We operate the indoor switchgear and relay halls of 110 and 220 kV substations, where staff walk daily rounds to read meters and look for hot joints.
We invite offers for a wheeled inspection patrol robot to take over these rounds.

1. Quantity: about 120 a year. This is a middle-priced product: price counts, but so do lost rounds.
2. It carries a 1080p camera with 30x zoom and a 640 x 480 thermal camera, with 0.5 kg to spare for each.
3. With the cameras level, their lenses are at least 700 mm above the floor. They look all round without limit, and from straight up to straight down. From a standing robot they return to a point 5 m away within 10 mm, and hold their aim without power.
4. It finds its own way without floor markings, and reports over our 2.4 GHz network.
5. It drives at 1 m/s or more, on ramps up to 10 degrees, over 20 mm door sills, and clears objects 70 mm high.
6. It fits aisles 650 mm wide with the cameras pointing anywhere, turns round within a 900 mm circle, and never stands higher than 1,050 mm.
7. Mass: 80 kg at most, for our lifting platforms.
8. It stops before open trenches and steps in both directions of travel. Emergency stops are in reach at front and back; they halt it within 0.5 m from full speed and cut drive power within 1 s.
9. It runs 5 hours on a charge and charges itself at our existing docks. These have three sprung contacts, 132, 155 and 177 mm above the floor, and supply 54.6 V at 4 A; the middle contact reports docking.
10. Protection: IP54.
11. Our own staff change the battery and fuses with hand tools, without disturbing the cameras. Bearings, seals and motors must be standard types that we can tender separately.

# The design

**What the sill and the aisle ask of the wheels**

I size everything at the 80 kg limit, which puts 196 N on each of four wheels. The first choice is between two driven wheels with castors and four driven wheels. A 100 mm castor at a 20 mm sill needs a push of 1.33 times its load. If the castors carry half the robot, that is 523 N, while the driven pair can only grip with 0.8 x 392 = 314 N. So all four wheels are driven, and the robot steers by skidding.

With 300 mm tyres, a front wheel lifts its 196 N over the sill's edge on a lever of 75 mm, which is 14.7 N m. Holding on the ramp takes 80 x 9.81 x sin 10 x 0.15 / 4 = 5.1 N m. Turning on the spot is the hardest case. With a wheelbase of 336 mm, a track of 444 mm and friction of 0.8, each wheel needs at most 0.8 x 196 x 168/222 x 0.15 = 17.8 N m. A 500 mm wheelbase would give 26.5 N m in the same sum, so I set the wheels close together, with 36 mm between the tyres.

A 200 W servo motor gives 0.64 N m. Through a 40:1 gearhead at 90 % that is 23 N m, at 75 rpm or 1.18 m/s. The motor's brake holds 18 N m at the wheel.

The short wheelbase limits the height of the mass. Braking at 2 m/s2 down the ramp, the robot stays on its wheels if its centre of mass is below about 0.44 m. The battery and drives lie under the deck, so I expect about 0.33 m, to be measured.

**Four motors and a battery in one tub**

Straight gearmotors would reach about 190 mm inward from the tub's outer wall, and the middle is at 168 mm. I take right-angle heads and point the motors up toward the tub's ends, 60 degrees from level. That leaves the middle to a 48 V, 20 Ah pack.

The pack could come out upward, but the pedestal and head stand over it. It leaves through the belly instead, in a tray on a hatch with twelve screws. The price is that the robot must be raised by about 80 mm for a battery change. A stand must hold the tub and a low lifting table the hatch, inside its ring of screws, so that neither robot nor pack drops on someone's hands; the table's folded height adds to the lift.

Each wheel runs on a 42CrMo4 axle in two 6204 bearings, in a turned 6061 housing that takes the load into the tub wall. If the robot rocks onto two wheels, one carries 392 N, with a side force of 0.8 x 392 N at the tyre's foot. At the 18 mm stub beside the bearing this bends the axle with about 55 N m, or 95 MPa, reversed at every turn. A notch factor of 2.5 at the shoulder makes 240 MPa, against about 400 if the steel is bought quenched and tempered. The bearing centres are only 22 mm apart, so the outer bearing sees about 3.0 kN. A 6204 stands roughly twice that at rest.

The tub is 3 mm 5052 sheet, laser cut, bent and TIG welded under a frame of mitred rails. At 120 a year, a moulded tub would not repay its tool. The end decks are vacuum-formed ABS, whose moulds are cheap. The middle deck carries the pedestal and is aluminium. Rims are sand cast in A356 and turned; 480 a year is too few for a die. The sensor pods have compound angles and are printed in nylon powder.

**Getting the lenses to 840 mm**

With the head straight on the deck, its tilt axis would be at 540 mm. A lifting mast would reach further than asked and add an axis. A fixed pedestal, 300 mm high, brings the axis to 840 mm and houses the computer, router and converters. For the lenses 160 mm would do, but its top would then be at 498 mm, too low to carry the stop buttons. The lidar stands on its front and scans at about 526 mm.

The cameras sit in two sealed housings, one on each side of the head, so their weights balance across it. For pan and tilt I compare a spur reduction with a brake against a worm. The worm locks itself, as its lead angle of 3.6 degrees is under the friction angle of greased steel on bronze, about 6, and needs no current to hold. A 0.5 N m stepper, a 2:1 belt and a 60-tooth wheel give at most 0.5 x 2 x 60 x 0.26 = 15.6 N m; I rate each axis at 8. The tilting body, with the spare payload, is about 6 kg. Even 50 mm off its axis it asks only 2.9 N m.

The worm carrier slides on pins to set a backlash of 0.02 mm at 30 mm radius, or 0.04 degrees. That is 3.3 mm at 5 m, and one full motor step adds 1.3 mm.

Endless pan needs a slip ring: 18 ways, 14 of them used, inside the hollow spindle. Tilt is limited, so the camera leads pass through the hollow tilt shaft and coil loosely round it. Pins stop the tilt 4 degrees beyond its 90.

**Stopping before the trench**

From 1.18 m/s at 2 m/s2 the robot needs 0.35 m, and a delay of 60 ms adds 0.07 m. Four laser range sensors under the deck's corners therefore watch the floor 500 mm ahead of where the tyres touch it, two at each end. They see only the tyres' tracks, so a narrow hole between the tracks, or one close beside them, is missed. A turn could then drop a tyre into it, so before release each end also needs a sensor that scans the floor across the whole width the tyres sweep in a turn, its type to be worked out.

Red buttons on the pedestal's front and back act on a two-channel safety relay. They sit 611 mm above the floor, as ISO 13850 advises 0.6 m or more; on nose and tail they would be at about 0.2 m, and people would have to bend down for them. The front one stands beside the lidar's hood, above the plane that the lidar scans. The turning housings come down to 679 mm at the worst tilt, about 50 mm above the buttons' heads. ISO 13854 asks 100 mm for a hand, so the head's force there must be limited before release. The pedestal's back is 3 mm sheet like its front, so that it bears the push. The drivers first slow the wheels; after 0.8 s the relay closes the brakes and drops the contactor. Cutting the power at once would clamp the brakes at full speed on a short wheelbase.

**Keeping dust and splashes out**

The decks squeeze a 3 mm sponge cord in the rails' groove by a third. Lip seals close the axles, the pan neck and the tilt shaft. Sponge gaskets work against 1 mm spacers, so nobody can crush them. The screws through the belly and those of the wheel drives have bonded seal washers.

**Assembly and service**

The tub is welded and coated first, then takes its buttons, sensors and wheel drives. Two walls with the motor drivers carry a shelf of electrics. The pedestal is built on the middle deck, and the head from its base upward. The battery, rear deck, side covers and wheels come last.

Fuses are reached by hand behind one side cover, held by six thumb screws. For the battery, the rear deck comes off to reach its plugs; pedestal and head stay in place.

**Check against the request**

- Cost: not costed; the pieces must be priced before we offer. Lost rounds: not shown, for want of an endurance run.
- Cameras and spare 0.5 kg each: met; tilting them takes 2.9 of 8 N m.
- Lens height: met, 840 mm with the cameras level, for 700 asked. Looking straight down, the lenses are at 758 mm. Endless pan and 90 degrees of tilt each way: met.
- Return within 10 mm at 5 m: 4.6 mm from backlash and step on each axis, or 6.6 mm for both together. The wheels' run-out and the belts' play must still be added; to be tested. Holding without power: met by the worms.
- Navigation and radio: to be tested. The lidar sees one height only; a radar on the nose watches for obstacles below it. Nothing yet watches the height of the cameras, which needs a further sensor.
- Speed: met, 1.18 m/s against 1. Ramp and sill: met on torque, 5.1 and 14.7 of 23 N m; grip to be tested.
- Clearance: met, 82 mm under the hatch's screw heads against 70.
- Aisle: met. The wheels are 522 mm wide, but the turning housings sweep up to 560 of the 650 mm.
- Turning circle: 815 of 900 mm over the deck's corners. That leaves 42 mm for the drift of a skidding turn; to be tested.
- Height: met, 1,005 of 1,050 mm at the worst tilt; 911 mm with the cameras level.
- Mass: I budgeted 60 kg, and the pieces add up to about 70 kg. Met, with 10 kg left for cables, payload and further sensors; to be weighed.
- Trenches and stopping distance: 0.42 m and 0.35 m by calculation; to be tested. Holes between the tracks or close beside them: not met. Power off: set to 0.8 s; that the relay's tolerance and the contactor's release fit in the other 0.2 s must be worked out. Reach of the stop buttons: met by their place, 611 mm above the floor and at most 245 mm in from the deck's ends; to be tested.
- Five hours: the pack holds 960 Wh. With 90 % of it used, that is 173 W. Electronics, head motors and open brakes take up to about 130 W with the converters' losses, which leaves some 40 W for driving and for the sensors still to be added. Aged to 80 % of its capacity, the pack gives only 138 W, so a larger one or a smaller load must be worked out. To be tested.
- Docks: the strips lie at the three heights, met. Docking unaided: to be tested. A full charge at 4 A takes at least 5 hours, as long as the run.
- IP54: to be tested. The closed body has no fan; its heat must be worked out for the hottest hall, to be asked of the buyer.
- Service by own staff: met for the fuses; not met for the battery, until a stand and table are worked out that hold the raised robot and lower the pack. Standard bearings, seals and head motors: met, by catalogue size. For the wheel gearmotors with their brake levers, a standard type must still be named.

There is no suspension. On an uneven floor only the foam-cored tyres even out the load, and skid steering wears them; their life must be tested before release.

The model still lacks the sensors that scan the floor across the whole swept width, the one that watches the height of the cameras, the stand and the lifting table.

design.py (build123d, millimetres) builds the pieces and their assembly, and ends with product, the parts list, where each made piece names the folder of its shop programs. Its other words: bodies: what moves as one, the first standing still; joins: how the copies of a body hold; joints: a tree, each at 0 in the pose drawn; couples: gears, screws, belts and cables; rolls: how it runs on the floor; cables: drawn only; order: each copy with the way it comes from, and how far; show: about six seconds of the product at work; along: threaded on before the wire is fixed; yearly: how many are made in a year; spec: the ratings, loads, sizes and flows of such a product; drives: what moves each axis; tools: tool points with their payload. Part 1 of 5:

FILE: design.py
"""Four-wheeled substation patrol robot with a pan-tilt camera head. It drives toward -x."""

import math
from functools import cache

from build123d import *


# Sheet and threads
PLATE, PLATE_R = 3, 4
SHEET, SHEET_R = 2, 3
EDGE_BREAK = 0.3  # brushed onto the flat blank by hand where a sheet is too large or too limp to be tumbled
GASKET, SPONGE, GASKET_GAP = 1.2, 1.5, 1  # rubber and sponge when free, and both squeezed
WASHER_T, BEAD, RIB = 1, 3.5, (12, 1.5)  # bonded seal washers, sealant beads, and the ribs' square tube
PITCH = {3: 0.5, 4: 0.7, 5: 0.8, 6: 1, 8: 1.25}
CLEAR = {3: 3.4, 4: 4.5, 5: 5.5, 6: 6.6, 8: 9}
K5, N7 = 0.003, 0.02  # bearing fits: over the radius of a shaft, under the diameter of a bore
CLINCH = {3: (4.2, 6.3, 1.5), 4: (5.4, 7.9, 2), 5: (6.4, 8.7, 2), 6: (8.7, 11, 4)}  # shank, body, height

# Wheels
TYRE_D, TYRE_W, TREAD_DEPTH, TREAD_PITCHES = 300, 76, 3.5, 48
TREAD_ROWS = [(-28, 19, 7.4, 24), (-13.7, 14, 3.7, 6), (0, 15, 3, 0), (13.7, 14, 3.7, -6), (28, 19, 7.4, -24)]  # across, length, depth and slope of the sipes
WHEELBASE, TRACK = 336, 444
RIM_D, RIM_SEAT_D, RIM_LIP = 214, 204, 6
RIM_WELL_D, RIM_BOSS_D = 184, 96
RIM_FACE, RIM_WEB, RIM_BACK = 20, 11, -46  # from the face that bears on the hub
RIM_MID = (RIM_FACE - RIM_LIP + RIM_BACK) / 2
RIM_RING_BORE, RIM_RING_PCD, RIM_RIB_W = 184, 188, 12  # the loose inner flange, and the ribs that take its screws
BEAD_TIGHT, BEAD_SQUEEZE, SEAT_LEAD_IN = 4.2, 1, (2.2, 6)  # the tyre is stretched 2 % onto its seat, and each flange clamps it
SPOKES, SPOKE_W, SPOKE_SLOT_W, SPOKE_SLOT, SPOKE_DRAFT = 5, 49, 14, (53, 77), 4
LUG_PCD, LUG_WELL_D, LUG_SEAT, DIMPLE_PCD, HUB_PILOT_D = 78, 18, 11, 68, 40
SPOKE_GROOVE, SPOKE_GROOVE_R, CAP_D, CAP_HOLLOW_D = (35, 98, 20, 2), 6, 51, 34  # groove: from, to, width, depth
WHEEL_TURNS = (58, 10, 25, 20)

# Tub
BELLY_Z, TUB_TOP_Z, TUB_W, BELLY_L = 90, 312, 336, 588
NOSE_W, NOSE_LEAN, CORNER_BEND, RELIEF = 256, 18.5, 45, 2
POWER_AT, RADAR_AT = (-69, 70), (53, 113)  # across and up the nose
RADAR_COVER = (104, 134, 30)
RADAR_BOSSES, RADAR_SCREWS, RADAR_LEAD = (80, 110), 66, 45
WEDGE, WEDGE_SCREWS = (76, 30, 10), [(-18, 5), (18, 5)]  # length, width and middle height of the wedge that levels the radar
RESET_AT, SOCKET_AT, BREAKER_AT, RANGE_AT = (-26, 152), (20, 152), (66, 160), [(-100, 196), (100, 196)]  # across and up the tail
STOP_HOLE_D, BUTTON_HOLE_D, BREAKER_HOLE_D = 22.3, 19.3, 12.3  # the first to IEC 60947-5-1
POD_Z, POD_W, POD_SIDE = 275, 48, [(28, 0), (28, 10), (-12, 34), (-32, 0)]
POD_SCREWS, POD_LEAD = [(-17, 6), (17, 6)], (0, -8.7)
DROP_SENSOR, DROP_EYE, DROP_AHEAD = (12, 14), (8, -17, 19.5), 500  # its size, its place in the pod, and how far ahead of its tyre it meets the floor
CONTACT_AT, CONTACT_BLOCK, CONTACT_SCREWS, CONTACT_WINDOW = (0, 70), (170, 96, 12), (152, 78), (120, 70)
STRIP, STRIP_ROWS, STRIP_SCREWS, STRIP_SUNK = (130, 15, 6), (-24, 0, 24), 90, 4
STRIP_NUT_H, LUG_T, LUG_REACH, LUG_H, LUG_SPRING_T = 4.7, 0.8, 11, 10, 1.2
SLEEVE_D, SLEEVE_RING, SLEEVE_GROOVE = 10, (10, 1.5), (13.8, 1.15)  # brass sleeve round each strip screw, its O-ring, and the ring's seat

# Wheel drive, measured outward from the tub's wall
HOUSING_SPIGOT_D, HOUSING_FLANGE_D, HOUSING_NOSE_D = 82, 114, 55
HOUSING_IN, HOUSING_FLANGE, HOUSING_OUT, HOUSING_PCD = -9, 8, 46, 100
GEAR_PILOT_D, GEAR_PILOT_H, GEAR_PCD, MOTOR_LEAN = 50, 2.5, 70, 60  # 60 mm gearhead flange
AXLE_BEARING, AXLE_BEARINGS_AT, AXLE_SEAL, AXLE_SEAL_AT = (20, 47, 14), (-1, 21), (30, 42, 7), 38.5  # 6204
CIRCLIP, CIRCLIP_GROOVE_W, AXLE_FLOAT = (49.5, 1.75), 1.85, 0.15  # DIN 472 47; the outer rings float between it and the shoulder
CIRCLIP_AT = AXLE_BEARINGS_AT[0] - AXLE_FLOAT - CIRCLIP[1]
AXLE_STUB_D, AXLE_IN, AXLE_OUT, AXLE_KEY, AXLE_KEYS_AT = 18, -43, 88, (6, 22), (-26, 50)  # DIN 6885 keys
HUB_FACE, HUB_FLANGE_D, HUB_FLANGE, HUB_NUT_AT = TRACK / 2 - RIM_MID - TUB_W / 2, 98, 12, 66
HUB_HOLE_D, HUB_HOLE_PCD = 20, 68  # they lighten the flange
HOUSING_RING, HOUSING_GROOVE = (85, 2), (85, 90.4, 1.5)  # O-ring

# Deck
DECK_L, DECK_W, DECK_Z, DECK_CORNER = 770, 380, 338, 57
DECK_BEVEL, DECK_SLOPE, DECK_DROP = 30, 35, 33
DECK_JOINTS, STRAP_W, STRAP_DROP = (-172, 184), 24, 36
DECK_SCREW_INSET, MID_SCREWS, CORNER_SCREW, END_SCREWS = 14, (-140, 0, 140), 229, (-66, 66)
RAIL_INSETS, RAIL_MITRE = (7, 27), 22.5  # eight rails make a closed frame, welded at its mitres and dressed flush
JOINT_GAP, JOINT_STRIP_W, DECK_RIB_L = 4, 5.6, 312  # under the straps
DECK_RIB_INSET, DECK_RIB_SCREWS = 17, 204
DECK_SEAL, SEAL_GROOVE, SEAL_INSET = (4, 3), (4.5, 2), 22  # width and height of the sponge cord and of its groove in the rails
DECK_OPENING = (228, 192)  # under the pedestal: the safety relay stands up through it, and a hand reaches the fuses
LAMP_X, ANTENNA_X, ANTENNA_Y, ANTENNA_LEAN = -313, 287, 133, 15
ANTENNA_BALL, ANTENNA_FOOT, ANTENNA_L = 12, 72, 297
ANTENNA_PLATE = (56, 304)

# Battery bay
BATTERY, MAT, PAD, PAD_GAP, PAD_Y = (220, 190, 145), 8, (180, 24, 10), 7, 70
MAT_SIZE, MAT_HOLE_D, SOFT_R, PAD_Z = (214, 190), 14, 6, 22
TRAY_L, TRAY_W = (size + 2 * (PAD_GAP + SHEET) for size in BATTERY[:2])
TRAY_LIP, TRAY_SCREWS, TRAY_WINDOW = 36, (170, 120), (140, 150)
HATCH_OPENING, HATCH_SCREWS, HATCH_EDGE = (TRAY_L + 6, TRAY_W + 6), (270, 240), 11  # the pack leaves through the belly, in its tray
HATCH_Z, HATCH_SPACER_D = BELLY_Z - GASKET_GAP, 10
SHELF_Z = HATCH_Z + SHEET + MAT + BATTERY[2] + PAD_GAP
WALL_Y, WALL_L, WALL_BRIM, WALL_FOOT, WALL_SCREWS = 110, 226, 20, (52, 38), (174, 276)  # a wall on each side of the opening carries a driver and the shelf
WALL_ARCH, WALL_WINDOW = 16, (126, 96)
SHELF, SHELF_SCREWS = (236, 260), (180, 244)
DRIVER_Z, DRIVER_SCREWS = 178, (150, 104)
SHUNT, SHUNT_AT, SHUNT_SCREWS = (60, 150, 35), (248, 0), (40, 130)  # on the belly, which takes its heat
DIN_X, DIN_L, DIN_SCREWS = 74, 216, 202  # TS 35 rail
PRECHARGE, CONTACTOR, RETURN_BLOCK, RELAY = (-84, 18), (-56, 36), (-23.5, 27), (13.5, 45)  # place on the rail and width
BRANCH_FUSE, SHUNT_FUSE, CHARGE_FUSE = ((y, 18) for y in (46, 65, 84))
BOARD, BOARD_HOLES, BOARD_T, BOARD_LIFT = (100, 70), (92, 62), 1.6, 6
POWER_BOARD_AT, MOTION_BOARD_AT, IMU_AT, IMU_SCREWS = (-50, -68), (-50, 68), (-75, 0), 44
POWER_PLUGS = {"battery": (39, 2), "charger": (39, -19), "socket": (26, -29), "24 V converter": (14, 26), "12 V converter": (32, 26), "button": (-39, 12), "relay": (-6, 27), "motion": (-24, 27)}
MOTION_PLUGS = {"front left": (-42, -18), "lamp": (-42, -6), "radar": (-42, 6), "front right": (-42, 18), "battery": (42, -12), "rear left": (42, 1), "rear right": (42, 14),
                "inertial": (-28, -28), "supply": (-13, -28), "left driver": (4, -28), "computer": (24, -28), "right driver": (30, 28), "range left": (26, -14), "range right": (24, 17)}

# Pedestal
PAN_X, PEDESTAL_L, PEDESTAL_W, POST, POST_H, TOP_T = 29, 286, 294, 20, 294, 6
POSTS = (PEDESTAL_L - 2 * PLATE - POST, PEDESTAL_W - 2 * (SHEET + GASKET_GAP) - POST)
KNOB_INSET, PANEL_SCREW_INSET = 18, 45
SIDE_GASKET_W, COVER_RIB_L, COVER_RIB_INSET = 5, 234, 29
CLIMATE_AT = (-102, 171)
STOP_AT, BACK_STOP_AT = (-100, 273), (24, 273)  # across and up the front and back panels: 611 above the floor, and under the turning housings
LIDAR_Z, LIDAR_W, LIDAR_NOSE, LIDAR_BAR_L = 87, 138, 57, 146  # heights from the deck
LIDAR_SCREWS, HOOD_SCREWS, HOOD_SCREW_X = (20, 126), (38, 108), 13
HOOD_W, HOOD_Z, HOOD_R, HOOD_L = 148, 252, 8, 174
HOOD_SIDE = [(0, 85), (86, 85), (122, 105), (122, 157), (106, 167), (62, 174), (62, 220), (119, 229)]  # forward, up
HOOD_SEAM = 204  # the cheeks are welded on and dressed flush, since the brake cannot close so deep a U
HOOD_SLOTS = (90, 131, 40, 3.5, 9, 5)  # forward, up, length, width, pitch, count
PLUG_COVER, PLUG_COVER_Z, PLUG_COVER_R, PLUG_COVER_VENTS = (52, 136, 78), 5, 5, (4.5, 96, 5)  # vents: diameter, span, height over the middle
PLUG_COVER_SCREWS, LIDAR_LEAD_Z = (98, 50), 40
PC_TRAY, PC_TRAY_H, PC_TRAY_FOOT, PC_TRAY_NOTCH = (258, 200), 20, 20, (3, -12)  # the notch leaves safety relay and fuses open from above
PC_TRAY_SCREWS, PC_TRAY_POST, PC_TRAY_LEADS = [(-110, -111), (110, -111), (-110, 111), (-12, 111)], (123, -24), (-59, -24.5)
COMPUTER_AT, ROUTER_AT, CONVERTERS_AT, FUSE_BLOCK_AT = (-46, -66), (84, -66), [(-28, 40), (-88, 40)], (23, -23.5)
COMPUTER_SCREWS, ROUTER_SCREWS, CONVERTER_SCREWS, FUSE_BLOCK_SCREWS = (152, 44), 78, 94, 94
HARNESS_HOLE_D, HARNESS_BORE, PANEL_HOLE_D, LEAD_HOLE_D, LIDAR_LEADS = 20, 16, 44, 14, 8

# Pan axis, measured up from the pedestal's top
HEAD_Z, PAN_POSE = DECK_Z + POST_H + TOP_T, -24
BASE_FLANGE, BASE_FLANGE_T, BASE_BOLTS, BASE_W, BASE_CORNER, BASE_H = 150, 8, 124, 120, 17, 53
BASE_WALL, BASE_ROOF, BASE_BOSS_D, BASE_THROAT_D, TOP_HOLE_D = 4.5, 37, 80, 46, 110
DOWEL, DOWEL_DEPTH, BASE_PINS, CHEEK_PINS = (3, 8), 5.5, 126, (-22, 22)  # ISO 2338, half in each piece
DOWEL_SLOT = (4, DOWEL[0] + 0.02)  # of two dowels one places the piece, and the other clocks it in a slot along their line
BASE_RING, BASE_GROOVE = (138, 2), (138, 143.4, 1.5)  # O-ring
BOLT_RING, BOLT_GROOVE = (12, 2), (12, 17.4, 1.5)  # the bolts stand outside that ring, so each has one of its own
SPINDLE_FLANGE_D, SPINDLE_FLANGE, SPINDLE_PCD, SPINDLE_BORE = 68, 8, 55, 14
SLIP_RING, SLIP_RING_PCD = (22, 26), 35
PAN_BEARING, PAN_BEARINGS_AT, PAN_SEAL = (35, 55, 10), (62, 81), (40, 50, 5)  # 6907
NECK_W, NECK_Z, BODY_Z, FLOOR_Z = 128, 59, 81, 88
NECK_SCALLOP = (32, 65, 74, 1)  # width, foot, top, depth
SEAL_RING_D, SEAL_RING_T, SEAL_RING_PCD = 80, 4.5, 68
SILL_W, SILL_H, FLOOR_BOSS_D, FLOOR_BOSS_H = 8, 12, 62, 6
SKIRT_WALL, SKIRT_DEPTH, FLOOR_HOLE_D = 4, 18, 48

# Head body
BODY_W, BODY_D, BODY_TOP, SHOULDER_Z, SHOULDER_LEAN, SHOULDER_R = 146, 144, 260, 183, 33, 20
COVER_INSET = SHEET + GASKET_GAP
CHEEK_T, CHEEK_BOSS_D, CHEEK_BOSS, CHEEK_SCREWS = 10, 56, 11, (-45, 45)
CHEEK_IN = BODY_W / 2 - CHEEK_T
RIDGE_H, RIDGE_SCREWS, RIDGE_POCKET = 18, (-10, 10), (92, 30, 12)
CHEEK_POCKETS, CHEEK_POCKET_W, CHEEK_POCKET_DEPTH = {1: (106, 140), -1: (118, 164)}, 116, 6  # from and to, on each side
COVER_W, SILL_SCREWS, SILL_SCREW_Z, COVER_TOP_SCREWS, COVER_TOP_INSET = 142, (-54, -18, 18, 54), 93, (-54, 54), 9
MIC_AT, MIC_SCREWS = (24, 109), 44
SIDE_CAP_H, SIDE_CAP_BEVEL, SIDE_CAP_WALL = 9, 42, 1.6
SIDE_CAP_SCREWS, SIDE_CAP_DRAIN = [(-44, 172), (44, 172), (0, 238)], (12, 2)
HEAD_BOARD, HEAD_BOARD_HOLES, HEAD_BOARD_AT = (70, 70), (62, 62), (-24, 141)
HEAD_PLUGS = {"supply": (30.5, -5), "data": (24, -3), "tilt motor": (27, 19), "pan motor": (0, 28), "tilt home": (-18, 29), "pan home": (2, -7), "microphone": (24, -22), "camera": (6, 11), "imager": (6, 2)}

# Worm drive of pan and tilt, measured from the face that carries it
MODULE, TEETH, WORM_D, HELIX, BACKLASH = 1, 60, 16, 3.6, 0.02  # the backlash is set at assembly
WORM_LEAD = math.pi * MODULE / math.cos(math.radians(HELIX))
WHEEL_R = MODULE * TEETH / 2 / math.cos(math.radians(HELIX))
WORM_Y = WHEEL_R + WORM_D / 2
WORM_Z, WORM_L, WORM_BEARING, WORM_SHOULDER_D = 14, 26, (8, 19, 6), 14  # 698
WORM_SHIM = 0.6  # chosen from 0.2 to 1.2, so that the cap leaves the worm no end play
WHEEL_BORE, WHEEL_FACE, WHEEL_HUB, WHEEL_HUB_D = 25, 10, (3, 29), 40
WHEEL_KEY, WHEEL_KEY_H, WHEEL_KEYWAYS = (8, 18), 7, (4, 3.3)  # DIN 6885-1 for a 25 shaft; depths in shaft and hub
WHEEL_NUT = (WHEEL_BORE, 38, 7, 5)  # KM5: thread, outside, height and slots
CARRIER_IN, CARRIER_OUT, CARRIER_W, CARRIER_BASE, CARRIER_LOW = 30, 38, 39, 5, 27
CARRIER_SCREWS, CARRIER_PINS = [(-17, 52), (17, 52)], [(0, 41), (0, 52)]
MESH_SET, MESH_ENTRY = 0.5, 3  # the carrier slides on its pins: so far each way to set the mesh, and so far out to pass the wheel's throat
WORM_CAP_SCREWS, STEPPER_SCREWS, STEPPER_PILOT_D = 30, 31, 22  # NEMA 17
PULLEY_TEETH, BELT_SPAN, BELT_SET, PULLEY_X = (32, 16), 45.7, 1, -39.5  # GT2; the stepper slides BELT_SET each way to tension it
FLAG_R, FLAG_T, SENSOR_SCREWS, SENSOR_LIFT = 32, 1, [(37, -9), (37, 9)], 20
FLAG_HUB_D, FLAG_TAB = WHEEL_HUB_D + 2, (WHEEL_KEY[0] - 0.2, 4.5)  # the tab is bent down into the wheel's keyway

# Tilt axis and housings
TILT_Z, CAMERA_U = 202, 165
TILT_BEARING, TILT_SEAL, TILT_BORE, TILT_STUB_D, TILT_SHANK_D = (20, 37, 9), (20, 30, 5), 10, 16, 22.6  # 6904
TILT_KEY, TILT_KEY_H, TILT_KEYWAYS = (5, 16), 3, (1.9, 1.2)  # DIN 6885-3, the low key for a hollow shaft; depths in shaft and hub
TILT_NUT, TILT_NUT_PITCH = (15, 25, 5, 4), 1  # KM2; it draws each hub against the shaft's shoulder
TILT_TRACK_D, TILT_SEAT_LEAD_IN, TILT_SPRING = 19.9, 0.5, (31, 36.5, 1)  # the bearings slide over the seal tracks; a wave washer preloads them
TILT_SLOT, CAMERA_LEAD_D = (16, 10), 3.5  # each camera lead leaves the shaft by a slot of its own
LEAD_COILS_AT, COIL_R, COIL_TURN, COIL_ENTRY = (-28, -24), (17, 28), 450, 14  # along the shaft, first and last radius, degrees round it, and length of the bend into a coil
TIE, TIE_HEAD = (2.5, 1), 4
LEAD_BRACKET, LEAD_BRACKET_Z, LEAD_BRACKET_SCREWS = (24, 12), 188, [(-10, 0), (-18, 0)]
TILT_HUB_L, TILT_HUB_D, TILT_FLANGE_D, TILT_FLANGE, TILT_PCD, TILT_PILOT_D, TILT_PILOT_H = 20, 38, 56, 8, 46, 28, 3
STOP_R, STOP_ANGLE, STOP_GROOVE, STOP_PIN, STOP_PIN_OUT = 14.5, 93, (4.5, 3), (4, 12), 3.4
TUBE_AF, TUBE_CORNER, TUBE_BACK, TUBE_FRONT, END_SCREW_GRID = 120, 30, -143, 87, (106, 56)
TUBE_WALL, TUBE_SIDE = 2.2, 5
BACK_PLATE_T, FRONT_PLATE_T = 5, 8
WINDOW_D, WINDOW_T, APERTURE_D, WINDOW_RING, BRACKET_SCREWS = 66, 3, 56, (57, 2), (60, 52)
WINDOW_SEAT, WINDOW_RING_FLOOR = WINDOW_T + 0.4, WINDOW_T + 0.8 * WINDOW_RING[1]
TRIPOD = (6.35, 1.27)  # 1/4-20 UNC
BRACKET_W, BRACKET_L, BRACKET_DROP, CAMERA_SCREWS = 80, 125, 40, [(0, 50), (0, 100)]
SHIELD_T, SHIELD_GAP, SHIELD_SPAN, SHIELD_DROP, SHIELD_SCREWS, SHIELD_SIDE_Z = 1.2, 8, (-150, 132), 15, (-112, 80), 0


def sin(angle):
    return math.sin(math.radians(angle))


def cos(angle):
    return math.cos(math.radians(angle))


def tan(angle):
    return math.tan(math.radians(angle))


def grid(size, at=(0, 0)):
    """The four corners of a rectangle."""
    return [(at[0] + i * size[0] / 2, at[1] + j * size[1] / 2) for i in (-1, 1) for j in (-1, 1)]


def pair(span, at=(0, 0), across=False):
    """Two points, a span apart along x or across it."""
    return [(at[0], at[1] + i * span / 2) if across else (at[0] + i * span / 2, at[1]) for i in (-1, 1)]


def circle(d, count, start=0):
    """Points evenly spaced on a bolt circle."""
    return [(d / 2 * cos(start + k * 360 / count), d / 2 * sin(start + k * 360 / count)) for k in range(count)]


def mirrored(half):
    """An outline from its half at +x."""
    return half + [(-x, *rest) for x, *rest in reversed(half) if x]


def octagon(length, width, corner):
    x, y = length / 2, width / 2
    return mirrored([(x - corner, -y), (x, corner - y), (x, y - corner), (x - corner, y)])


def outline(points, plane=Plane.XY):
    """A sketch through points (x, y) or, with a rounded corner, (x, y, radius)."""
    with BuildSketch(plane) as sketch:
        Polygon(*[p[:2] for p in points], align=None)
        for x, y, radius in [p for p in points if len(p) == 3]:
            fillet(sketch.vertices().sort_by_distance((x, y, 0))[0], radius)
    return sketch.sketch


def prism(points, z0, z1, plane=Plane.XY, mode=Mode.ADD):
    extrude(outline(points, plane.offset(z0)), z1 - z0, dir=plane.z_dir, mode=mode)


def slab(size, z0, z1, radius=0, at=((0, 0),), plane=Plane.XY, mode=Mode.ADD):
    with BuildSketch(plane.offset(z0)) as sketch:
        with Locations(*at):
            RectangleRounded(*size[:2], radius) if radius else Rectangle(*size[:2])
    extrude(sketch.sketch, z1 - z0, dir=plane.z_dir, mode=mode)


def rod(d, z0, z1, at=((0, 0),), plane=Plane.XY, mode=Mode.ADD):
    with BuildSketch(plane.offset(z0)) as sketch:
        with Locations(*at):
            Circle(d / 2)
    extrude(sketch.sketch, z1 - z0, dir=plane.z_dir, mode=mode)


def hexagon(flats, z0, z1, mode=Mode.ADD):
    prism(circle(flats / cos(30), 6), z0, z1, mode=mode)


def holes(d, z0, z1, at=((0, 0),), plane=Plane.XY):
    rod(d, z0, z1, at, plane, Mode.SUBTRACT)


def slots(length, width, z0, z1, at=((0, 0),), plane=Plane.XY, mode=Mode.SUBTRACT):
    with BuildSketch(plane.offset(z0)) as sketch:
        with Locations(*at):
            SlotOverall(length, width)
    extrude(sketch.sketch, z1 - z0, dir=plane.z_dir, mode=mode)


def turned(profile, mode=Mode.ADD):
    """Revolves a profile of (radius, z) about z."""
    revolve(outline(profile, Plane.XZ), Axis.Z, mode=mode)


def sunk(profile, at, plane):
    """Holes of a profile (radius, z), from a plane's face inward."""
    with BuildPart(mode=Mode.PRIVATE) as tool:
        turned(profile)
    add([plane.location * Pos(*p) * tool.part for p in at], mode=Mode.SUBTRACT)


def tapped(d, depth, at=((0, 0),), plane=Plane.XY, flat=False):
    """Blind threads, with the tap drill's hole below them; it ends in the drill's point, or flat."""
    core, deep = (d - PITCH[d]) / 2, depth + 1.5 * PITCH[d] + 0.2
    sunk([(0, 0), (d / 2, 0), (d / 2, -depth), (core, -depth), (core, -deep), (0, -deep if flat else -deep - core / tan(59))], at, plane)


def drilled(d, depth, at, plane):
    """Blind holes that end in the drill's point."""
    sunk([(0, 0), (d / 2, 0), (d / 2, -depth), (0, -depth - d / 2 / tan(59))], at, plane)


def countersunk(d, depth, at, plane):
    """Through holes for ISO 10642 heads."""
    head, bore = 1.12 * d + 0.1, CLEAR[d] / 2
    sunk([(0, 0), (head, 0), (bore, bore - head), (bore, -depth), (0, -depth)], at, plane)


def fold(plane, a, b, angle, t=SHEET, r=SHEET_R):
    """Bends the sheet on a plane along its edge a to b, up or down. Gives the flange's plane: x along the edge from its middle, y away from the bend."""
    a, b, up = plane.from_local_coords(a), plane.from_local_coords(b), plane.z_dir
    along, middle = (b - a).normalized(), (a + b) / 2
    centre, way = middle + up * (t + r if angle > 0 else -r), Axis((0, 0, 0), along)
    with BuildSketch(Plane(middle + up * t / 2, along, up.cross(along))) as edge:
        Rectangle((b - a).length, t)
    revolve(edge.sketch, Axis(centre, along if angle > 0 else -along), abs(angle))
    return Plane(centre + (middle - centre).rotate(way, angle), along, up.rotate(way, angle))


def flange(plane, width, length, t=SHEET, radius=0):
    """A plain flange on the plane that fold gives, with its free corners rounded."""
    corner = (radius,) if radius else ()
    prism(mirrored([(width / 2, 0), (width / 2, length, *corner)]), 0, t, plane)


def next_fold(plane, width, length, angle, t=SHEET, r=SHEET_R):
    """A plain flange with a further bend at its end."""
    flange(plane, width, length, t)
    return fold(plane, (-width / 2, length), (width / 2, length), angle, t, r)


def edges_broken(sheet, t, foot=math.inf):
    """A sheet with its outline and openings broken on both skins. Round holes, bend reliefs and a foot that stands on another sheet (at that y) stay as cut."""
    with BuildPart() as part:
        add(sheet)
        skins = [face for face in part.faces() if 2 * face.area > t * sum(edge.length for edge in face.edges())]
        edges = [edge for face in skins for edge in face.edges() if abs(edge.center().Y - foot) > t]
        chamfer([edge for edge in edges if edges.count(edge) == 1 and not edge.is_closed and edge.length > 4 * t], EDGE_BREAK)
    return part.part


def both_edges(length, width):
    """The two long edges of a centred rectangle, as fold takes them."""
    return [((-s * length / 2, s * width / 2), (s * length / 2, s * width / 2)) for s in (1, -1)]


def setback(angle, t, r):
    return (r + t) * tan(angle / 2)


def facing(origin, normal, x_dir):
    return Plane(origin, x_dir, normal)


def top(z):
    return Plane.XY.offset(z)


def underside(z):
    return facing((0, 0, z), (0, 0, -1), (1, 0, 0))


def keyway(width, length, floor, at):
    """A DIN 6885 keyway along z in a shaft's +x side."""
    slots(length, width, floor, floor + 2 * width, [(at, 0)], facing((0, 0, 0), (1, 0, 0), (0, 0, 1)))


def ring_groove(inner, outer, depth, at=((0, 0),)):
    """O-ring grooves in the face at z = 0."""
    sunk([(inner / 2, 0), (outer / 2, 0), (outer / 2, depth), (inner / 2, depth)], at, Plane.XY)


def key_slot(width, reach, z0, z1):
    """The broached keyway in a hub's +x side."""
    slab((reach, width), z0, z1, at=[(reach / 2, 0)], mode=Mode.SUBTRACT)


# Tub


def end_x(z):
    """Half the tub's length at a height."""
    return BELLY_L / 2 + (z - BELLY_Z) * tan(NOSE_LEAN)


CORNER_W = (TUB_W - NOSE_W) / 2
CORNER_L = CORNER_W / cos(NOSE_LEAN)
NOSE = facing((-end_x(BELLY_Z + PLATE), 0, BELLY_Z + PLATE + 0.05), (cos(NOSE_LEAN), 0, sin(NOSE_LEAN)), (0, 1, 0))
RADAR_LEAD_AT = (RADAR_AT[0], RADAR_AT[1] + RADAR_LEAD)
WEDGE_HOLES = [(RADAR_AT[0] + x, RADAR_AT[1] - y) for x, y in WEDGE_SCREWS]
TAIL_UNITS = [RESET_AT, SOCKET_AT, *RANGE_AT]
AXLES = [(x, TYRE_D / 2) for x in (-WHEELBASE / 2, WHEELBASE / 2)]
HATCH_HOLES = [p for p in [(i * HATCH_SCREWS[0] / 6, j * HATCH_SCREWS[1] / 6) for i in (-3, -1, 1, 3) for j in (-3, -1, 1, 3)] if p not in grid([v / 3 for v in HATCH_SCREWS])]


def corner_plane(side):
    """The outside of a corner facet of the nose, where its drop sensor sits."""
    normal = -NOSE.z_dir * cos(CORNER_BEND) + Vector(0, side * sin(CORNER_BEND), 0)
    return facing((CORNER_L / 2 - end_x(POD_Z), side * (NOSE_W + CORNER_W) / 2, POD_Z), normal, Vector(0, 0, 1).cross(normal))


def tub_sheet():
    """Belly and sides as they are cut and bent."""
    back = PLATE + PLATE_R
    low, high = (end_x(z) - CORNER_L - 2.5 for z in (BELLY_Z + PLATE, TUB_TOP_Z))
    end, rise = end_x(BELLY_Z + PLATE), TUB_TOP_Z - BELLY_Z - back
    ear, bend = NOSE_W / 2 + 0.95 * CORNER_W, TUB_W / 2 - back
    relief = [(low + RELIEF, ear), (low + RELIEF, bend - PLATE), (low, bend - PLATE), (low, bend)]  # closed by the corner's weld
    quarter = [(end, NOSE_W / 2), (end - 0.95 * CORNER_L, ear), *relief]
    with BuildPart() as part:
        prism(mirrored([(x, -y) for x, y in reversed(quarter)] + quarter), 0, PLATE)
        for edge in both_edges(2 * low, TUB_W - 2 * back):
            prism(mirrored([(low, 0), (high, rise)]), 0, PLATE, fold(Plane.XY, *edge, 90, PLATE, PLATE_R))
        for x, z in AXLES:
            with Locations((x, 0, z - BELLY_Z)):
                Cylinder(HOUSING_SPIGOT_D / 2 + 0.2, TUB_W, rotation=(90, 0, 0), mode=Mode.SUBTRACT)
            holes(CLEAR[6], -TUB_W / 2, TUB_W / 2, [(x + u, z - BELLY_Z + v) for u, v in circle(HOUSING_PCD, 6)], Plane.XZ)
        slab(HATCH_OPENING, 0, PLATE, 6, mode=Mode.SUBTRACT)
        holes(CLINCH[5][0], 0, PLATE, HATCH_HOLES)
        holes(CLEAR[5], 0, PLATE, grid(WALL_SCREWS) + grid(SHUNT_SCREWS, SHUNT_AT))
    return part.part


@cache
def make_tub_shell():
    return edges_broken(tub_sheet(), PLATE)


def tub_end():
    """The leaning end with its two corner facets: x across, y up the slope, z inward."""
    back = setback(CORNER_BEND, PLATE, PLATE_R)
    length = (TUB_TOP_Z - BELLY_Z - PLATE) / cos(NOSE_LEAN) - PLATE * tan(NOSE_LEAN) - 0.08
    half, wing = NOSE_W / 2 - back, CORNER_W / sin(CORNER_BEND) - back
    fall, bend = wing * sin(CORNER_BEND) * tan(NOSE_LEAN), length - 0.38  # the bends end just under the rails
    prism(mirrored([(half, 0), (half, length)]), 0, PLATE)
    for side, a, b in ((1, (half, bend), (half, 0)), (-1, (-half, 0), (-half, bend))):
        facet = fold(Plane.XY, a, b, CORNER_BEND, PLATE, PLATE_R)
        prism([(-bend / 2, 0), (bend / 2, 0), (bend / 2 + side * fall, wing), (side * fall - bend / 2, wing)], 0, PLATE, facet)
        seat = Plane(NOSE.location.inverse() * corner_plane(side).location)
        holes(CLEAR[3], -2 * PLATE, PLATE, POD_SCREWS, seat)
        holes(LEAD_HOLE_D, -2 * PLATE, PLATE, [POD_LEAD], seat)


def nose_sheet():
    with BuildPart() as part:
        tub_end()
        holes(BUTTON_HOLE_D, 0, PLATE, [POWER_AT])
        holes(CLEAR[3], 0, PLATE, grid(RADAR_BOSSES, RADAR_AT))
        holes(CLEAR[4], 0, PLATE, WEDGE_HOLES)
        holes(LEAD_HOLE_D, 0, PLATE, [RADAR_LEAD_AT])
    return part.part


@cache
def make_tub_nose():
    return edges_broken(nose_sheet(), PLATE, foot=0)


def tail_sheet():
    with BuildPart() as part:
        tub_end()
        slab(CONTACT_WINDOW, 0, PLATE, 6, [CONTACT_AT], mode=Mode.SUBTRACT)
        holes(CLINCH[4][0], 0, PLATE, grid(CONTACT_SCREWS, CONTACT_AT))
        holes(BUTTON_HOLE_D, 0, PLATE, TAIL_UNITS)
        holes(BREAKER_HOLE_D, 0, PLATE, [BREAKER_AT])
    return part.part


@cache
def make_tub_tail():
    return edges_broken(tail_sheet(), PLATE, foot=0)


def pod_eye(side):
    """The face of a drop sensor in its pod. It looks at the floor on its tyre's track: at 1.18 m/s the robot stops in 347, and runs 71 more in the 60 ms that sensor, bus and driver take."""
    eye = Vector(side * DROP_EYE[0], *DROP_EYE[1:])
    beam = corner_plane(side).to_local_coords(Vector(-WHEELBASE / 2 - DROP_AHEAD, side * TRACK / 2, 0)) - eye
    return facing(eye, beam, Vector(0, 1, 0).cross(beam))


@cache
def make_sensor_pod():
    """Front left and rear right."""
    wall, eye, (d, length) = 2.5, pod_eye(-1), DROP_SENSOR
    with BuildPart(mode=Mode.PRIVATE) as hood_:
        rod(d + 6, 0, 2 * length, plane=eye)
        prism(POD_SIDE, -POD_W / 2, POD_W / 2, Plane.YZ, Mode.INTERSECT)
    with BuildPart() as part:
        prism(POD_SIDE, -POD_W / 2, POD_W / 2, Plane.YZ)
        offset(amount=-wall, openings=part.faces().sort_by(Axis.Z)[0])
        rod(8, 0, 18, POD_SCREWS)
        slab((6, 8), 0, 18, at=[(math.copysign(POD_W / 2 - 4, x), y) for x, y in POD_SCREWS])  # webs tie the bosses to the side walls
        holes(2.3, 0, 10, POD_SCREWS)
        add(hood_.part)
        rod(d + 6, 5 - length, 0, plane=eye)
        holes(d + 0.4, -length - 1, 0, plane=eye)
        holes(d + 2.6, 0, 2 * length, plane=eye)
    return part.part


@cache
def make_mirrored_pod():
    """Front right and rear left."""
    with BuildPart() as part:
        add(make_sensor_pod())
        mirror(about=Plane.YZ, mode=Mode.REPLACE)
    return part.part


@cache
def make_radar_cover():
    length, width, height = RADAR_COVER
    with BuildPart() as part:
        slab(RADAR_COVER, 0, height, 12)
        fillet(part.edges().group_by(Axis.Z)[-1], 6)
        offset(amount=-3, openings=part.faces().sort_by(Axis.Z)[0])
        rod(9, 0, height - 2, grid(RADAR_BOSSES))
        slab((6, 3), 0, height - 2, at=grid((length - 10, RADAR_BOSSES[1])))  # webs tie the bosses to the side walls
        holes(2.3, 0, 10, grid(RADAR_BOSSES))
    return part.part


def level_face(height):
    """A face that looks level from the leaning nose or tail: y runs down the slope, z outward."""
    return facing((0, 0, height), (0, -sin(NOSE_LEAN), cos(NOSE_LEAN)), (1, 0, 0))


def wedge_section():
    half, rise = WEDGE[1] / 2, WEDGE[1] / 2 * tan(NOSE_LEAN)
    return [(-half, 0), (half, 0), (half, WEDGE[2] + rise), (-half, WEDGE[2] - rise)]


@cache
def make_radar_wedge():
    with BuildPart() as part:
        prism(wedge_section(), -WEDGE[0] / 2, WEDGE[0] / 2, Plane.YZ)
        tapped(4, 6.2, pair(RADAR_SCREWS), level_face(WEDGE[2]))
        tapped(4, 6.2, [(x, -y) for x, y in WEDGE_SCREWS], underside(0))
    return part.part


STRIP_HOLES = [p for y in STRIP_ROWS for p in pair(STRIP_SCREWS, (0, y))]


@cache
def make_contact_gasket():
    with BuildPart() as part:
        slab([v + 14 for v in CONTACT_WINDOW], 0, SPONGE, 8)
        slab([v + 2 for v in CONTACT_WINDOW], 0, SPONGE, 6, mode=Mode.SUBTRACT)
    return part.part


@cache
def make_contact_block():
    height = CONTACT_BLOCK[2]
    with BuildPart() as part:
        slab(CONTACT_BLOCK, 0, height, 8)
        slab((STRIP[0] + 8, STRIP[1] + 0.4), height - STRIP_SUNK, height, 3.5, [(0, y) for y in STRIP_ROWS], mode=Mode.SUBTRACT)
        holes(SLEEVE_GROOVE[0], height - STRIP_SUNK - SLEEVE_GROOVE[1], height, STRIP_HOLES)
        holes(SLEEVE_D + 0.2, 0, height, STRIP_HOLES)
        holes(CLEAR[4], 0, height, grid(CONTACT_SCREWS))
    return part.part


@cache
def make_contact_strip():
    with BuildPart() as part:
        slab(STRIP, 0, STRIP[2])
        countersunk(5, STRIP[2], pair(STRIP_SCREWS), top(STRIP[2]))
    return part.part


# Deck: z = 0 is its top; an edge's frame has y outward from the lip

BEVEL = facing((0, -DECK_SCREW_INSET, (DECK_SCREW_INSET - DECK_BEVEL) * tan(DECK_SLOPE)), (0, sin(DECK_SLOPE), cos(DECK_SLOPE)), (1, 0, 0))
DECK_SIDES = [Rot(0, 0, turn) * Pos(0, DECK_W / 2) for turn in (0, 180)]
DECK_ENDS = [Rot(0, 0, turn) * Pos(0, DECK_L / 2) for turn in (90, -90)]
DECK_CORNERS = [Pos(x, y) * Rot(0, 0, turn) for (x, y), turn in zip(grid((DECK_L - DECK_CORNER, DECK_W - DECK_CORNER)), (135, 45, 225, 315))]
SIDE_EDGE, END_EDGE, CORNER_EDGE = DECK_L - 2 * DECK_CORNER, DECK_W - 2 * DECK_CORNER, DECK_CORNER * math.sqrt(2)
SIDE_SCREWS = (-CORNER_SCREW, *MID_SCREWS, CORNER_SCREW)


def along(places):
    return [(x, 0) for x in places]


def bevel_z(inset, wall=0):
    return (inset - DECK_BEVEL) * tan(DECK_SLOPE) - wall / cos(DECK_SLOPE)


def in_groove(across, up):
    """A point of the rails' section, from the middle of the seal's groove: up the slope, and over the groove's floor."""
    rise = up - SEAL_GROOVE[1]
    return (rise * sin(DECK_SLOPE) - across * cos(DECK_SLOPE) - SEAL_INSET, bevel_z(SEAL_INSET, PLATE) + across * sin(DECK_SLOPE) + rise * cos(DECK_SLOPE))


def seal_section(width, height):
    return [in_groove(-width / 2, height), in_groove(-width / 2, 0), in_groove(width / 2, 0), in_groove(width / 2, height)]


def rail_section():
    foot, (outer, inner) = TUB_TOP_Z - DECK_Z, RAIL_INSETS
    return [(-inner, foot), (-outer, foot), (-outer, bevel_z(outer, PLATE)), *seal_section(*SEAL_GROOVE), (-inner, bevel_z(inner, PLATE))]


def mitred(section, edge):
    """A length of a section along one edge of the deck, mitred at both ends."""
    with BuildPart() as part:
        prism(section, -edge / 2, edge / 2, Plane.YZ)
        prism(mirrored([(edge / 2 - DECK_BEVEL * tan(RAIL_MITRE), -DECK_BEVEL), (edge / 2, 0)]), -DECK_DROP, 0, mode=Mode.INTERSECT)
    return part.part


def rail(edge, screws):
    with BuildPart() as part:
        add(mitred(rail_section(), edge))
        tapped(5, 10.3, along(screws), BEVEL.offset(-PLATE))
    return part.part


@cache
def make_side_rail():
    return rail(SIDE_EDGE, SIDE_SCREWS)


@cache
def make_end_rail():
    return rail(END_EDGE, END_SCREWS)


@cache
def make_corner_rail():
    return mitred(rail_section(), CORNER_EDGE)


def deck_arch(length, lift, drop):
    """A sheet bent to the deck's section, lift above its skin."""
    r = PLATE_R + lift
    crown, knee = setback(DECK_SLOPE, PLATE, PLATE_R), setback(90 - DECK_SLOPE, PLATE, PLATE_R)
    flat, base = DECK_W - 2 * (DECK_BEVEL + crown), top(lift - PLATE)
    slab((length, flat), 0, PLATE, plane=base)
    for edge in both_edges(length, flat):
        slope = fold(base, *edge, -DECK_SLOPE, PLATE, r)
        lip = next_fold(slope, length, DECK_BEVEL / cos(DECK_SLOPE) - crown - knee, DECK_SLOPE - 90, PLATE, r)
        flange(lip, length, drop + bevel_z(0) - knee, PLATE)


MID_DECK_X = sum(DECK_JOINTS) / 2


@cache
def make_mid_deck():
    pedestal = (PAN_X - MID_DECK_X, 0)
    with BuildPart() as part:
        deck_arch(DECK_JOINTS[1] - DECK_JOINTS[0] + 1 - 2 * JOINT_GAP, 0, DECK_DROP)
        for side in DECK_SIDES:
            holes(CLEAR[5], -PLATE, 0, along(MID_SCREWS), Plane(Pos(-MID_DECK_X, 0) * side * BEVEL.location))
        holes(CLEAR[5], -PLATE, 0, grid(POSTS, pedestal))
        holes(CLINCH[4][0], -PLATE, 0, [(pedestal[0] + x, y) for x, y in (*PC_TRAY_SCREWS, PC_TRAY_POST)])
        slab(DECK_OPENING, -PLATE, 0, 20, [pedestal], mode=Mode.SUBTRACT)
    return part.part


def strap_sheet():
    with BuildPart() as part:
        deck_arch(STRAP_W, PLATE, STRAP_DROP)
    return part.part


@cache
def make_deck_strap():
    return edges_broken(strap_sheet(), PLATE)


def rib(length):
    size, wall = RIB
    with BuildPart() as part:
        slab((size, size), -length / 2, length / 2, 0.5, [(0, size / 2)], Plane.YZ)
        slab([size - 2 * wall] * 2, -length / 2, length / 2, 0, [(0, size / 2)], Plane.YZ, Mode.SUBTRACT)
    return part.part


@cache
def make_deck_rib():
    """It carries the open edge of a plastic deck."""
    with BuildPart() as part:
        add(rib(DECK_RIB_L))
        holes(2.3, 0, RIB[1], pair(DECK_RIB_SCREWS))
    return part.part


DECK_RIBS = (DECK_JOINTS[0] - DECK_RIB_INSET, DECK_JOINTS[1] + DECK_RIB_INSET)
RIB_HOLES = [pair(DECK_RIB_SCREWS, (x, 0), across=True) for x in DECK_RIBS]


def deck_skin(wall, drop=DECK_DROP):
    """The whole deck as one body, wall inside its skin. The lip has 3 degrees of draft."""
    knee = 1 + wall
    rings = [(knee - (drop + bevel_z(knee)) * tan(3), -drop), (knee, bevel_z(knee, wall)), (DECK_BEVEL + wall * tan(DECK_SLOPE / 2), -wall)]
    with BuildPart() as part:
        loft([outline(octagon(DECK_L - 2 * d, DECK_W - 2 * d, DECK_CORNER - d * (1 - tan(22.5))), top(z)) for d, z in rings], ruled=True)
        fillet(part.edges().filter_by(lambda e: e.center().Z > 0.1 - drop), PLATE + PLATE_R - wall)
    return part.part


def end_deck(end):
    """The front (0) or rear (1) deck, cut from the skin."""
    way = 2 * end - 1
    add(deck_skin(0))
    add(deck_skin(PLATE, DECK_DROP + 1), mode=Mode.SUBTRACT)
    slab((DECK_L, 2 * DECK_W), -2 * DECK_DROP, 1, at=[(DECK_JOINTS[end] + way * (0.5 - DECK_L / 2), 0)], mode=Mode.SUBTRACT)
    holes(CLEAR[3], -PLATE, 0, RIB_HOLES[end])
    holes(CLEAR[5], -PLATE, 0, along(END_SCREWS), Plane(DECK_ENDS[end] * BEVEL.location))
    for side, turn in zip(DECK_SIDES, (1, -1)):
        holes(CLEAR[5], -PLATE, 0, [(way * turn * CORNER_SCREW, 0)], Plane(side * BEVEL.location))


@cache
def make_front_deck():
    with BuildPart() as part:
        end_deck(0)
        holes(22.5, -PLATE, 0, [(LAMP_X, 0)])
    return part.part


ANTENNAS = pair(2 * ANTENNA_Y, (ANTENNA_X, 0), across=True)


@cache
def make_rear_deck():
    with BuildPart() as part:
        end_deck(1)
        holes(16.5, -PLATE, 0, ANTENNAS)  # N-type bulkhead
    return part.part


@cache
def make_antenna_plate():
    """Glued under the rear deck, it takes a knock on an antenna and is their ground plane."""
    with BuildPart() as part:
        slab(ANTENNA_PLATE, 0, PLATE, 8)
        holes(16.5, 0, PLATE, pair(2 * ANTENNA_Y, across=True))
    return part.part


# Wheel drive: z runs outward along the axle


def housing_profile():
    spigot, rim, nose, seat, seal = (d / 2 for d in (HOUSING_SPIGOT_D, HOUSING_FLANGE_D, HOUSING_NOSE_D, AXLE_BEARING[1], AXLE_SEAL[1]))
    pilot, start, shoulder = GEAR_PILOT_D / 2, HOUSING_IN + GEAR_PILOT_H + 0.5, AXLE_BEARINGS_AT[1] + AXLE_BEARING[2]
    return [(pilot + 0.5, HOUSING_IN), (spigot - 1, HOUSING_IN), (spigot, HOUSING_IN + 1), (spigot, 0), (rim, 0), (rim, HOUSING_FLANGE - 1), (rim - 1, HOUSING_FLANGE),
            (nose, HOUSING_FLANGE), (nose, HOUSING_OUT - 1), (nose - 1, HOUSING_OUT), (seal + 0.5, HOUSING_OUT), (seal, HOUSING_OUT - 0.5), (seal, shoulder), (seat, shoulder),
            (seat, start + 0.5), (seat + 0.5, start), (pilot, start), (pilot, HOUSING_IN + 0.5)]


@cache
def make_axle_housing():
    with BuildPart() as part:
        turned(housing_profile())
        holes(CIRCLIP[0], CIRCLIP_AT, CIRCLIP_AT + CIRCLIP_GROOVE_W)
        ring_groove(*HOUSING_GROOVE)
        holes(6, 0, HOUSING_FLANGE, circle(HOUSING_PCD, 6))
        holes(CLEAR[5], HOUSING_IN, HOUSING_FLANGE, circle(GEAR_PCD, 4, 45))
    return part.part


AXLE_KEY_FLOOR, AXLE_KEY_TOP = AXLE_STUB_D / 2 - 3.5, AXLE_STUB_D / 2 + 2.8


@cache
def make_axle():
    stub, seat, (inner, outer), width = AXLE_STUB_D / 2 - 0.015, AXLE_BEARING[0] / 2 + K5, AXLE_BEARINGS_AT, AXLE_BEARING[2]
    with BuildPart() as part:
        turned([(0, AXLE_IN), (stub - 1, AXLE_IN), (stub, AXLE_IN + 1), (stub, inner), (seat - 0.5, inner), (seat, inner + 0.5), (seat, inner + width), (13, inner + width),
                (13, outer), (seat, outer), (seat, outer + width - 1), (seat - 0.5, outer + width - 0.5), (stub, outer + width - 0.5), (stub, HUB_NUT_AT - 4), (stub - 0.5, HUB_NUT_AT - 3.5),
                (6, HUB_NUT_AT - 3.5), (6, AXLE_OUT - 1.2), (4.8, AXLE_OUT), (0, AXLE_OUT)])
        for at in AXLE_KEYS_AT:
            keyway(*AXLE_KEY, AXLE_KEY_FLOOR, at)
    return part.part

@cache
def make_hub():
    start, bore, boss, rim, pilot = AXLE_BEARINGS_AT[1] + AXLE_BEARING[2], AXLE_STUB_D / 2, AXLE_SEAL[0] / 2, HUB_FLANGE_D / 2, HUB_PILOT_D / 2 - 0.03
    with BuildPart() as part:
        turned([(bore + 0.5, start), (boss - 1, start), (boss, start + 2.5), (boss, HUB_FACE - HUB_FLANGE, 2), (rim, HUB_FACE - HUB_FLANGE), (rim, HUB_FACE - 0.5), (rim - 0.5, HUB_FACE), (pilot, HUB_FACE),
                (pilot, HUB_FACE + 4), (pilot - 1, HUB_FACE + 5), (16, HUB_FACE + 5), (16, HUB_NUT_AT), (bore, HUB_NUT_AT), (bore, start + 0.5)])
        key_slot(AXLE_KEY[0], AXLE_KEY_TOP, start, HUB_NUT_AT)
        holes(8, HUB_FACE - HUB_FLANGE, HUB_FACE, circle(LUG_PCD, SPOKES))
        holes(HUB_HOLE_D, HUB_FACE - HUB_FLANGE, HUB_FACE, circle(HUB_HOLE_PCD, SPOKES, 180 / SPOKES))
    return part.part


def rim_centre(face, back):
    """Twin spokes and hub boss as they are cast, from back to face. The mould parts at the spokes' back."""
    tip, half = SPOKE_W / 2 / sin(180 / SPOKES), 180 / SPOKES
    window = [(tip, 0, 7), (tip + 90 * cos(half), -90 * sin(half)), (tip + 90 * cos(half), 90 * sin(half))]
    slot = [(x, y, 3.5) for x, y in (grid((SPOKE_SLOT[1] - SPOKE_SLOT[0], SPOKE_SLOT_W), (sum(SPOKE_SLOT) / 2, 0))[k] for k in (0, 2, 3, 1))]
    rod(RIM_SEAT_D - 2, RIM_WEB, face)
    for k in range(SPOKES):
        for shape, turn in ((window, k + 0.5), (slot, k)):
            extrude(outline(shape, top(RIM_WEB).rotated((0, 0, turn * 360 / SPOKES))), face - RIM_WEB, taper=-SPOKE_DRAFT, mode=Mode.SUBTRACT)
    turned([(0, back), (RIM_BOSS_D / 2 + (back - RIM_WEB) * tan(10), back), (RIM_BOSS_D / 2, RIM_WEB), (0, RIM_WEB)])


def rim_inside(face, back):
    """The cast inside of the rim: its sloping well, and the barrel with 1.5 degrees of draft."""
    well, barrel = RIM_WELL_D / 2, RIM_SEAT_D / 2 - 4.8
    return [(well + 0.2 + (face - RIM_WEB - 1) * tan(40), face), (well + 0.2, RIM_WEB + 1), (well, RIM_WEB), (barrel, RIM_WEB, 3), (barrel + (RIM_WEB - back) * tan(1.5), back)]


def rim_ribs(back):
    """A cast rib behind each spoke, for a screw of the loose flange."""
    half, wall = RIM_RIB_W / 2, RIM_SEAT_D / 2 - 2.8
    nose = RIM_RING_PCD / 2 - half
    for k in range(SPOKES):
        foot = outline([(nose, -half, half - 0.5), (wall, -half), (wall, half), (nose, half, half - 0.5)], top(back).rotated((0, 0, k * 360 / SPOKES)))
        extrude(foot, RIM_WEB + 1 - back, taper=-1.5)


@cache
def make_rim():
    """The tyre is pushed on from the back, over a lead-in, and the loose flange shuts it in."""
    lip, seat, pilot = RIM_D / 2, RIM_SEAT_D / 2, HUB_PILOT_D / 2
    start, end, width, depth = SPOKE_GROOVE
    with BuildPart() as part:
        rim_centre(RIM_FACE, 0)
        turned([*rim_inside(RIM_FACE, RIM_BACK), (seat - SEAT_LEAD_IN[0], RIM_BACK), (seat, RIM_BACK + SEAT_LEAD_IN[1]), (seat, RIM_FACE - RIM_LIP), (lip, RIM_FACE - RIM_LIP), (lip, RIM_FACE - 1.5), (lip - 1.5, RIM_FACE)])
        rim_ribs(RIM_BACK)
        tapped(5, 10.3, circle(RIM_RING_PCD, SPOKES), underside(RIM_BACK))
        sunk([(0, 0), (pilot + 0.5, 0), (pilot, 0.5), (pilot, RIM_FACE), (0, RIM_FACE)], [(0, 0)], Plane.XY)
        for k in range(SPOKES):
            slab((end - start, width), RIM_FACE - depth, RIM_FACE, SPOKE_GROOVE_R, [((start + end) / 2, 0)], Plane.XY.rotated((0, 0, k * 360 / SPOKES)), Mode.SUBTRACT)
        holes(LUG_WELL_D, LUG_SEAT, RIM_FACE, circle(LUG_PCD, SPOKES))
        holes(CLEAR[8], 0, RIM_FACE, circle(LUG_PCD, SPOKES))
        holes(4.2, 0, RIM_FACE, circle(DIMPLE_PCD, SPOKES, 180 / SPOKES))
    return part.part


@cache
def make_rim_ring():
    screws = circle(RIM_RING_PCD, SPOKES)
    with BuildPart() as part:
        rod(RIM_D, 0, PLATE)
        holes(RIM_RING_BORE, 0, PLATE)
        rod(RIM_RIB_W + 4, 0, PLATE, screws)
        holes(CLEAR[5], 0, PLATE, screws)
    return part.part


@cache
def make_hub_cap():
    skirt = HUB_PILOT_D / 2 + 0.04
    with BuildPart() as part:
        turned([(CAP_HOLLOW_D / 2, -8), (skirt - 0.4, -8), (skirt, -7), (skirt, 0), (CAP_D / 2, 0), (CAP_D / 2, 1.5), (CAP_D / 2 - 3, 3), (0, 3), (0, 0), (CAP_HOLLOW_D / 2, 0)])
    return part.part


# Battery bay


HATCH = [v + 2 * HATCH_EDGE for v in HATCH_SCREWS]


@cache
def make_battery_hatch():
    with BuildPart() as part:
        slab(HATCH, 0, PLATE, HATCH_EDGE)
        holes(CLEAR[5], 0, PLATE, HATCH_HOLES + grid(TRAY_SCREWS))
    return part.part


@cache
def make_hatch_gasket():
    """It closes round each screw too."""
    with BuildPart() as part:
        slab([v - 2 for v in HATCH], 0, SPONGE, HATCH_EDGE - 1)
        slab([v + 6 for v in HATCH_OPENING], 0, SPONGE, 9, mode=Mode.SUBTRACT)
        holes(HATCH_SPACER_D + 0.2, 0, SPONGE, HATCH_HOLES)
    return part.part


@cache
def make_battery_tray():
    back = SHEET + SHEET_R
    length, width = TRAY_L - 2 * back, TRAY_W - 2 * back
    with BuildPart() as part:
        slab((length, width), 0, SHEET)
        slab((12, 12), 0, SHEET, at=grid((length, width)), mode=Mode.SUBTRACT)
        slab(TRAY_WINDOW, 0, SHEET, 12, mode=Mode.SUBTRACT)
        for turn, side, across in ((0, length - 12, width), (90, width - 12, length)):
            for edge in both_edges(side, across):
                flange(fold(Plane.XY.rotated((0, 0, turn)), *edge, 90), side, TRAY_LIP - back, radius=4)
        holes(CLINCH[5][0], 0, SHEET, grid(TRAY_SCREWS))
    return part.part


WALL_H, WALL_DRIVER = SHELF_Z - BELLY_Z - PLATE, (0, DRIVER_Z - BELLY_Z - PLATE)


@cache
def make_bay_wall():
    """y runs up from the belly, z outward. It stands on two feet, and the hatch's nuts pass between them."""
    back, half, face, (foot_w, foot_l) = SHEET + SHEET_R, WALL_L / 2, top(-SHEET), WALL_FOOT
    with BuildPart() as part:
        prism(mirrored([(half - foot_w, WALL_ARCH, 6), (half - foot_w, back), (half, back), (half, WALL_H - back)]), 0, SHEET, face)
        flange(fold(face, (-half, WALL_H - back), (half, WALL_H - back), 90), WALL_L, WALL_BRIM - SHEET_R, radius=4)
        for end in (half, foot_w - half):
            flange(fold(face, (end, back), (end - foot_w, back), 90), foot_w, foot_l - SHEET_R, radius=6)
        slab(WALL_WINDOW, -SHEET, 0, 12, [WALL_DRIVER], mode=Mode.SUBTRACT)
        holes(CLINCH[4][0], -SHEET, 0, grid(DRIVER_SCREWS, WALL_DRIVER))
        for screws, y in ((WALL_SCREWS, SHEET), (SHELF_SCREWS, WALL_H)):
            holes(CLINCH[5][0], 0, SHEET, pair(screws[0], (0, screws[1] / 2 - WALL_Y)), Plane.XZ.offset(-y))
    return part.part


@cache
def make_battery_mat():
    with BuildPart() as part:
        slab(MAT_SIZE, 0, MAT, SOFT_R)
        holes(MAT_HOLE_D, 0, MAT, grid(TRAY_SCREWS))
    return part.part
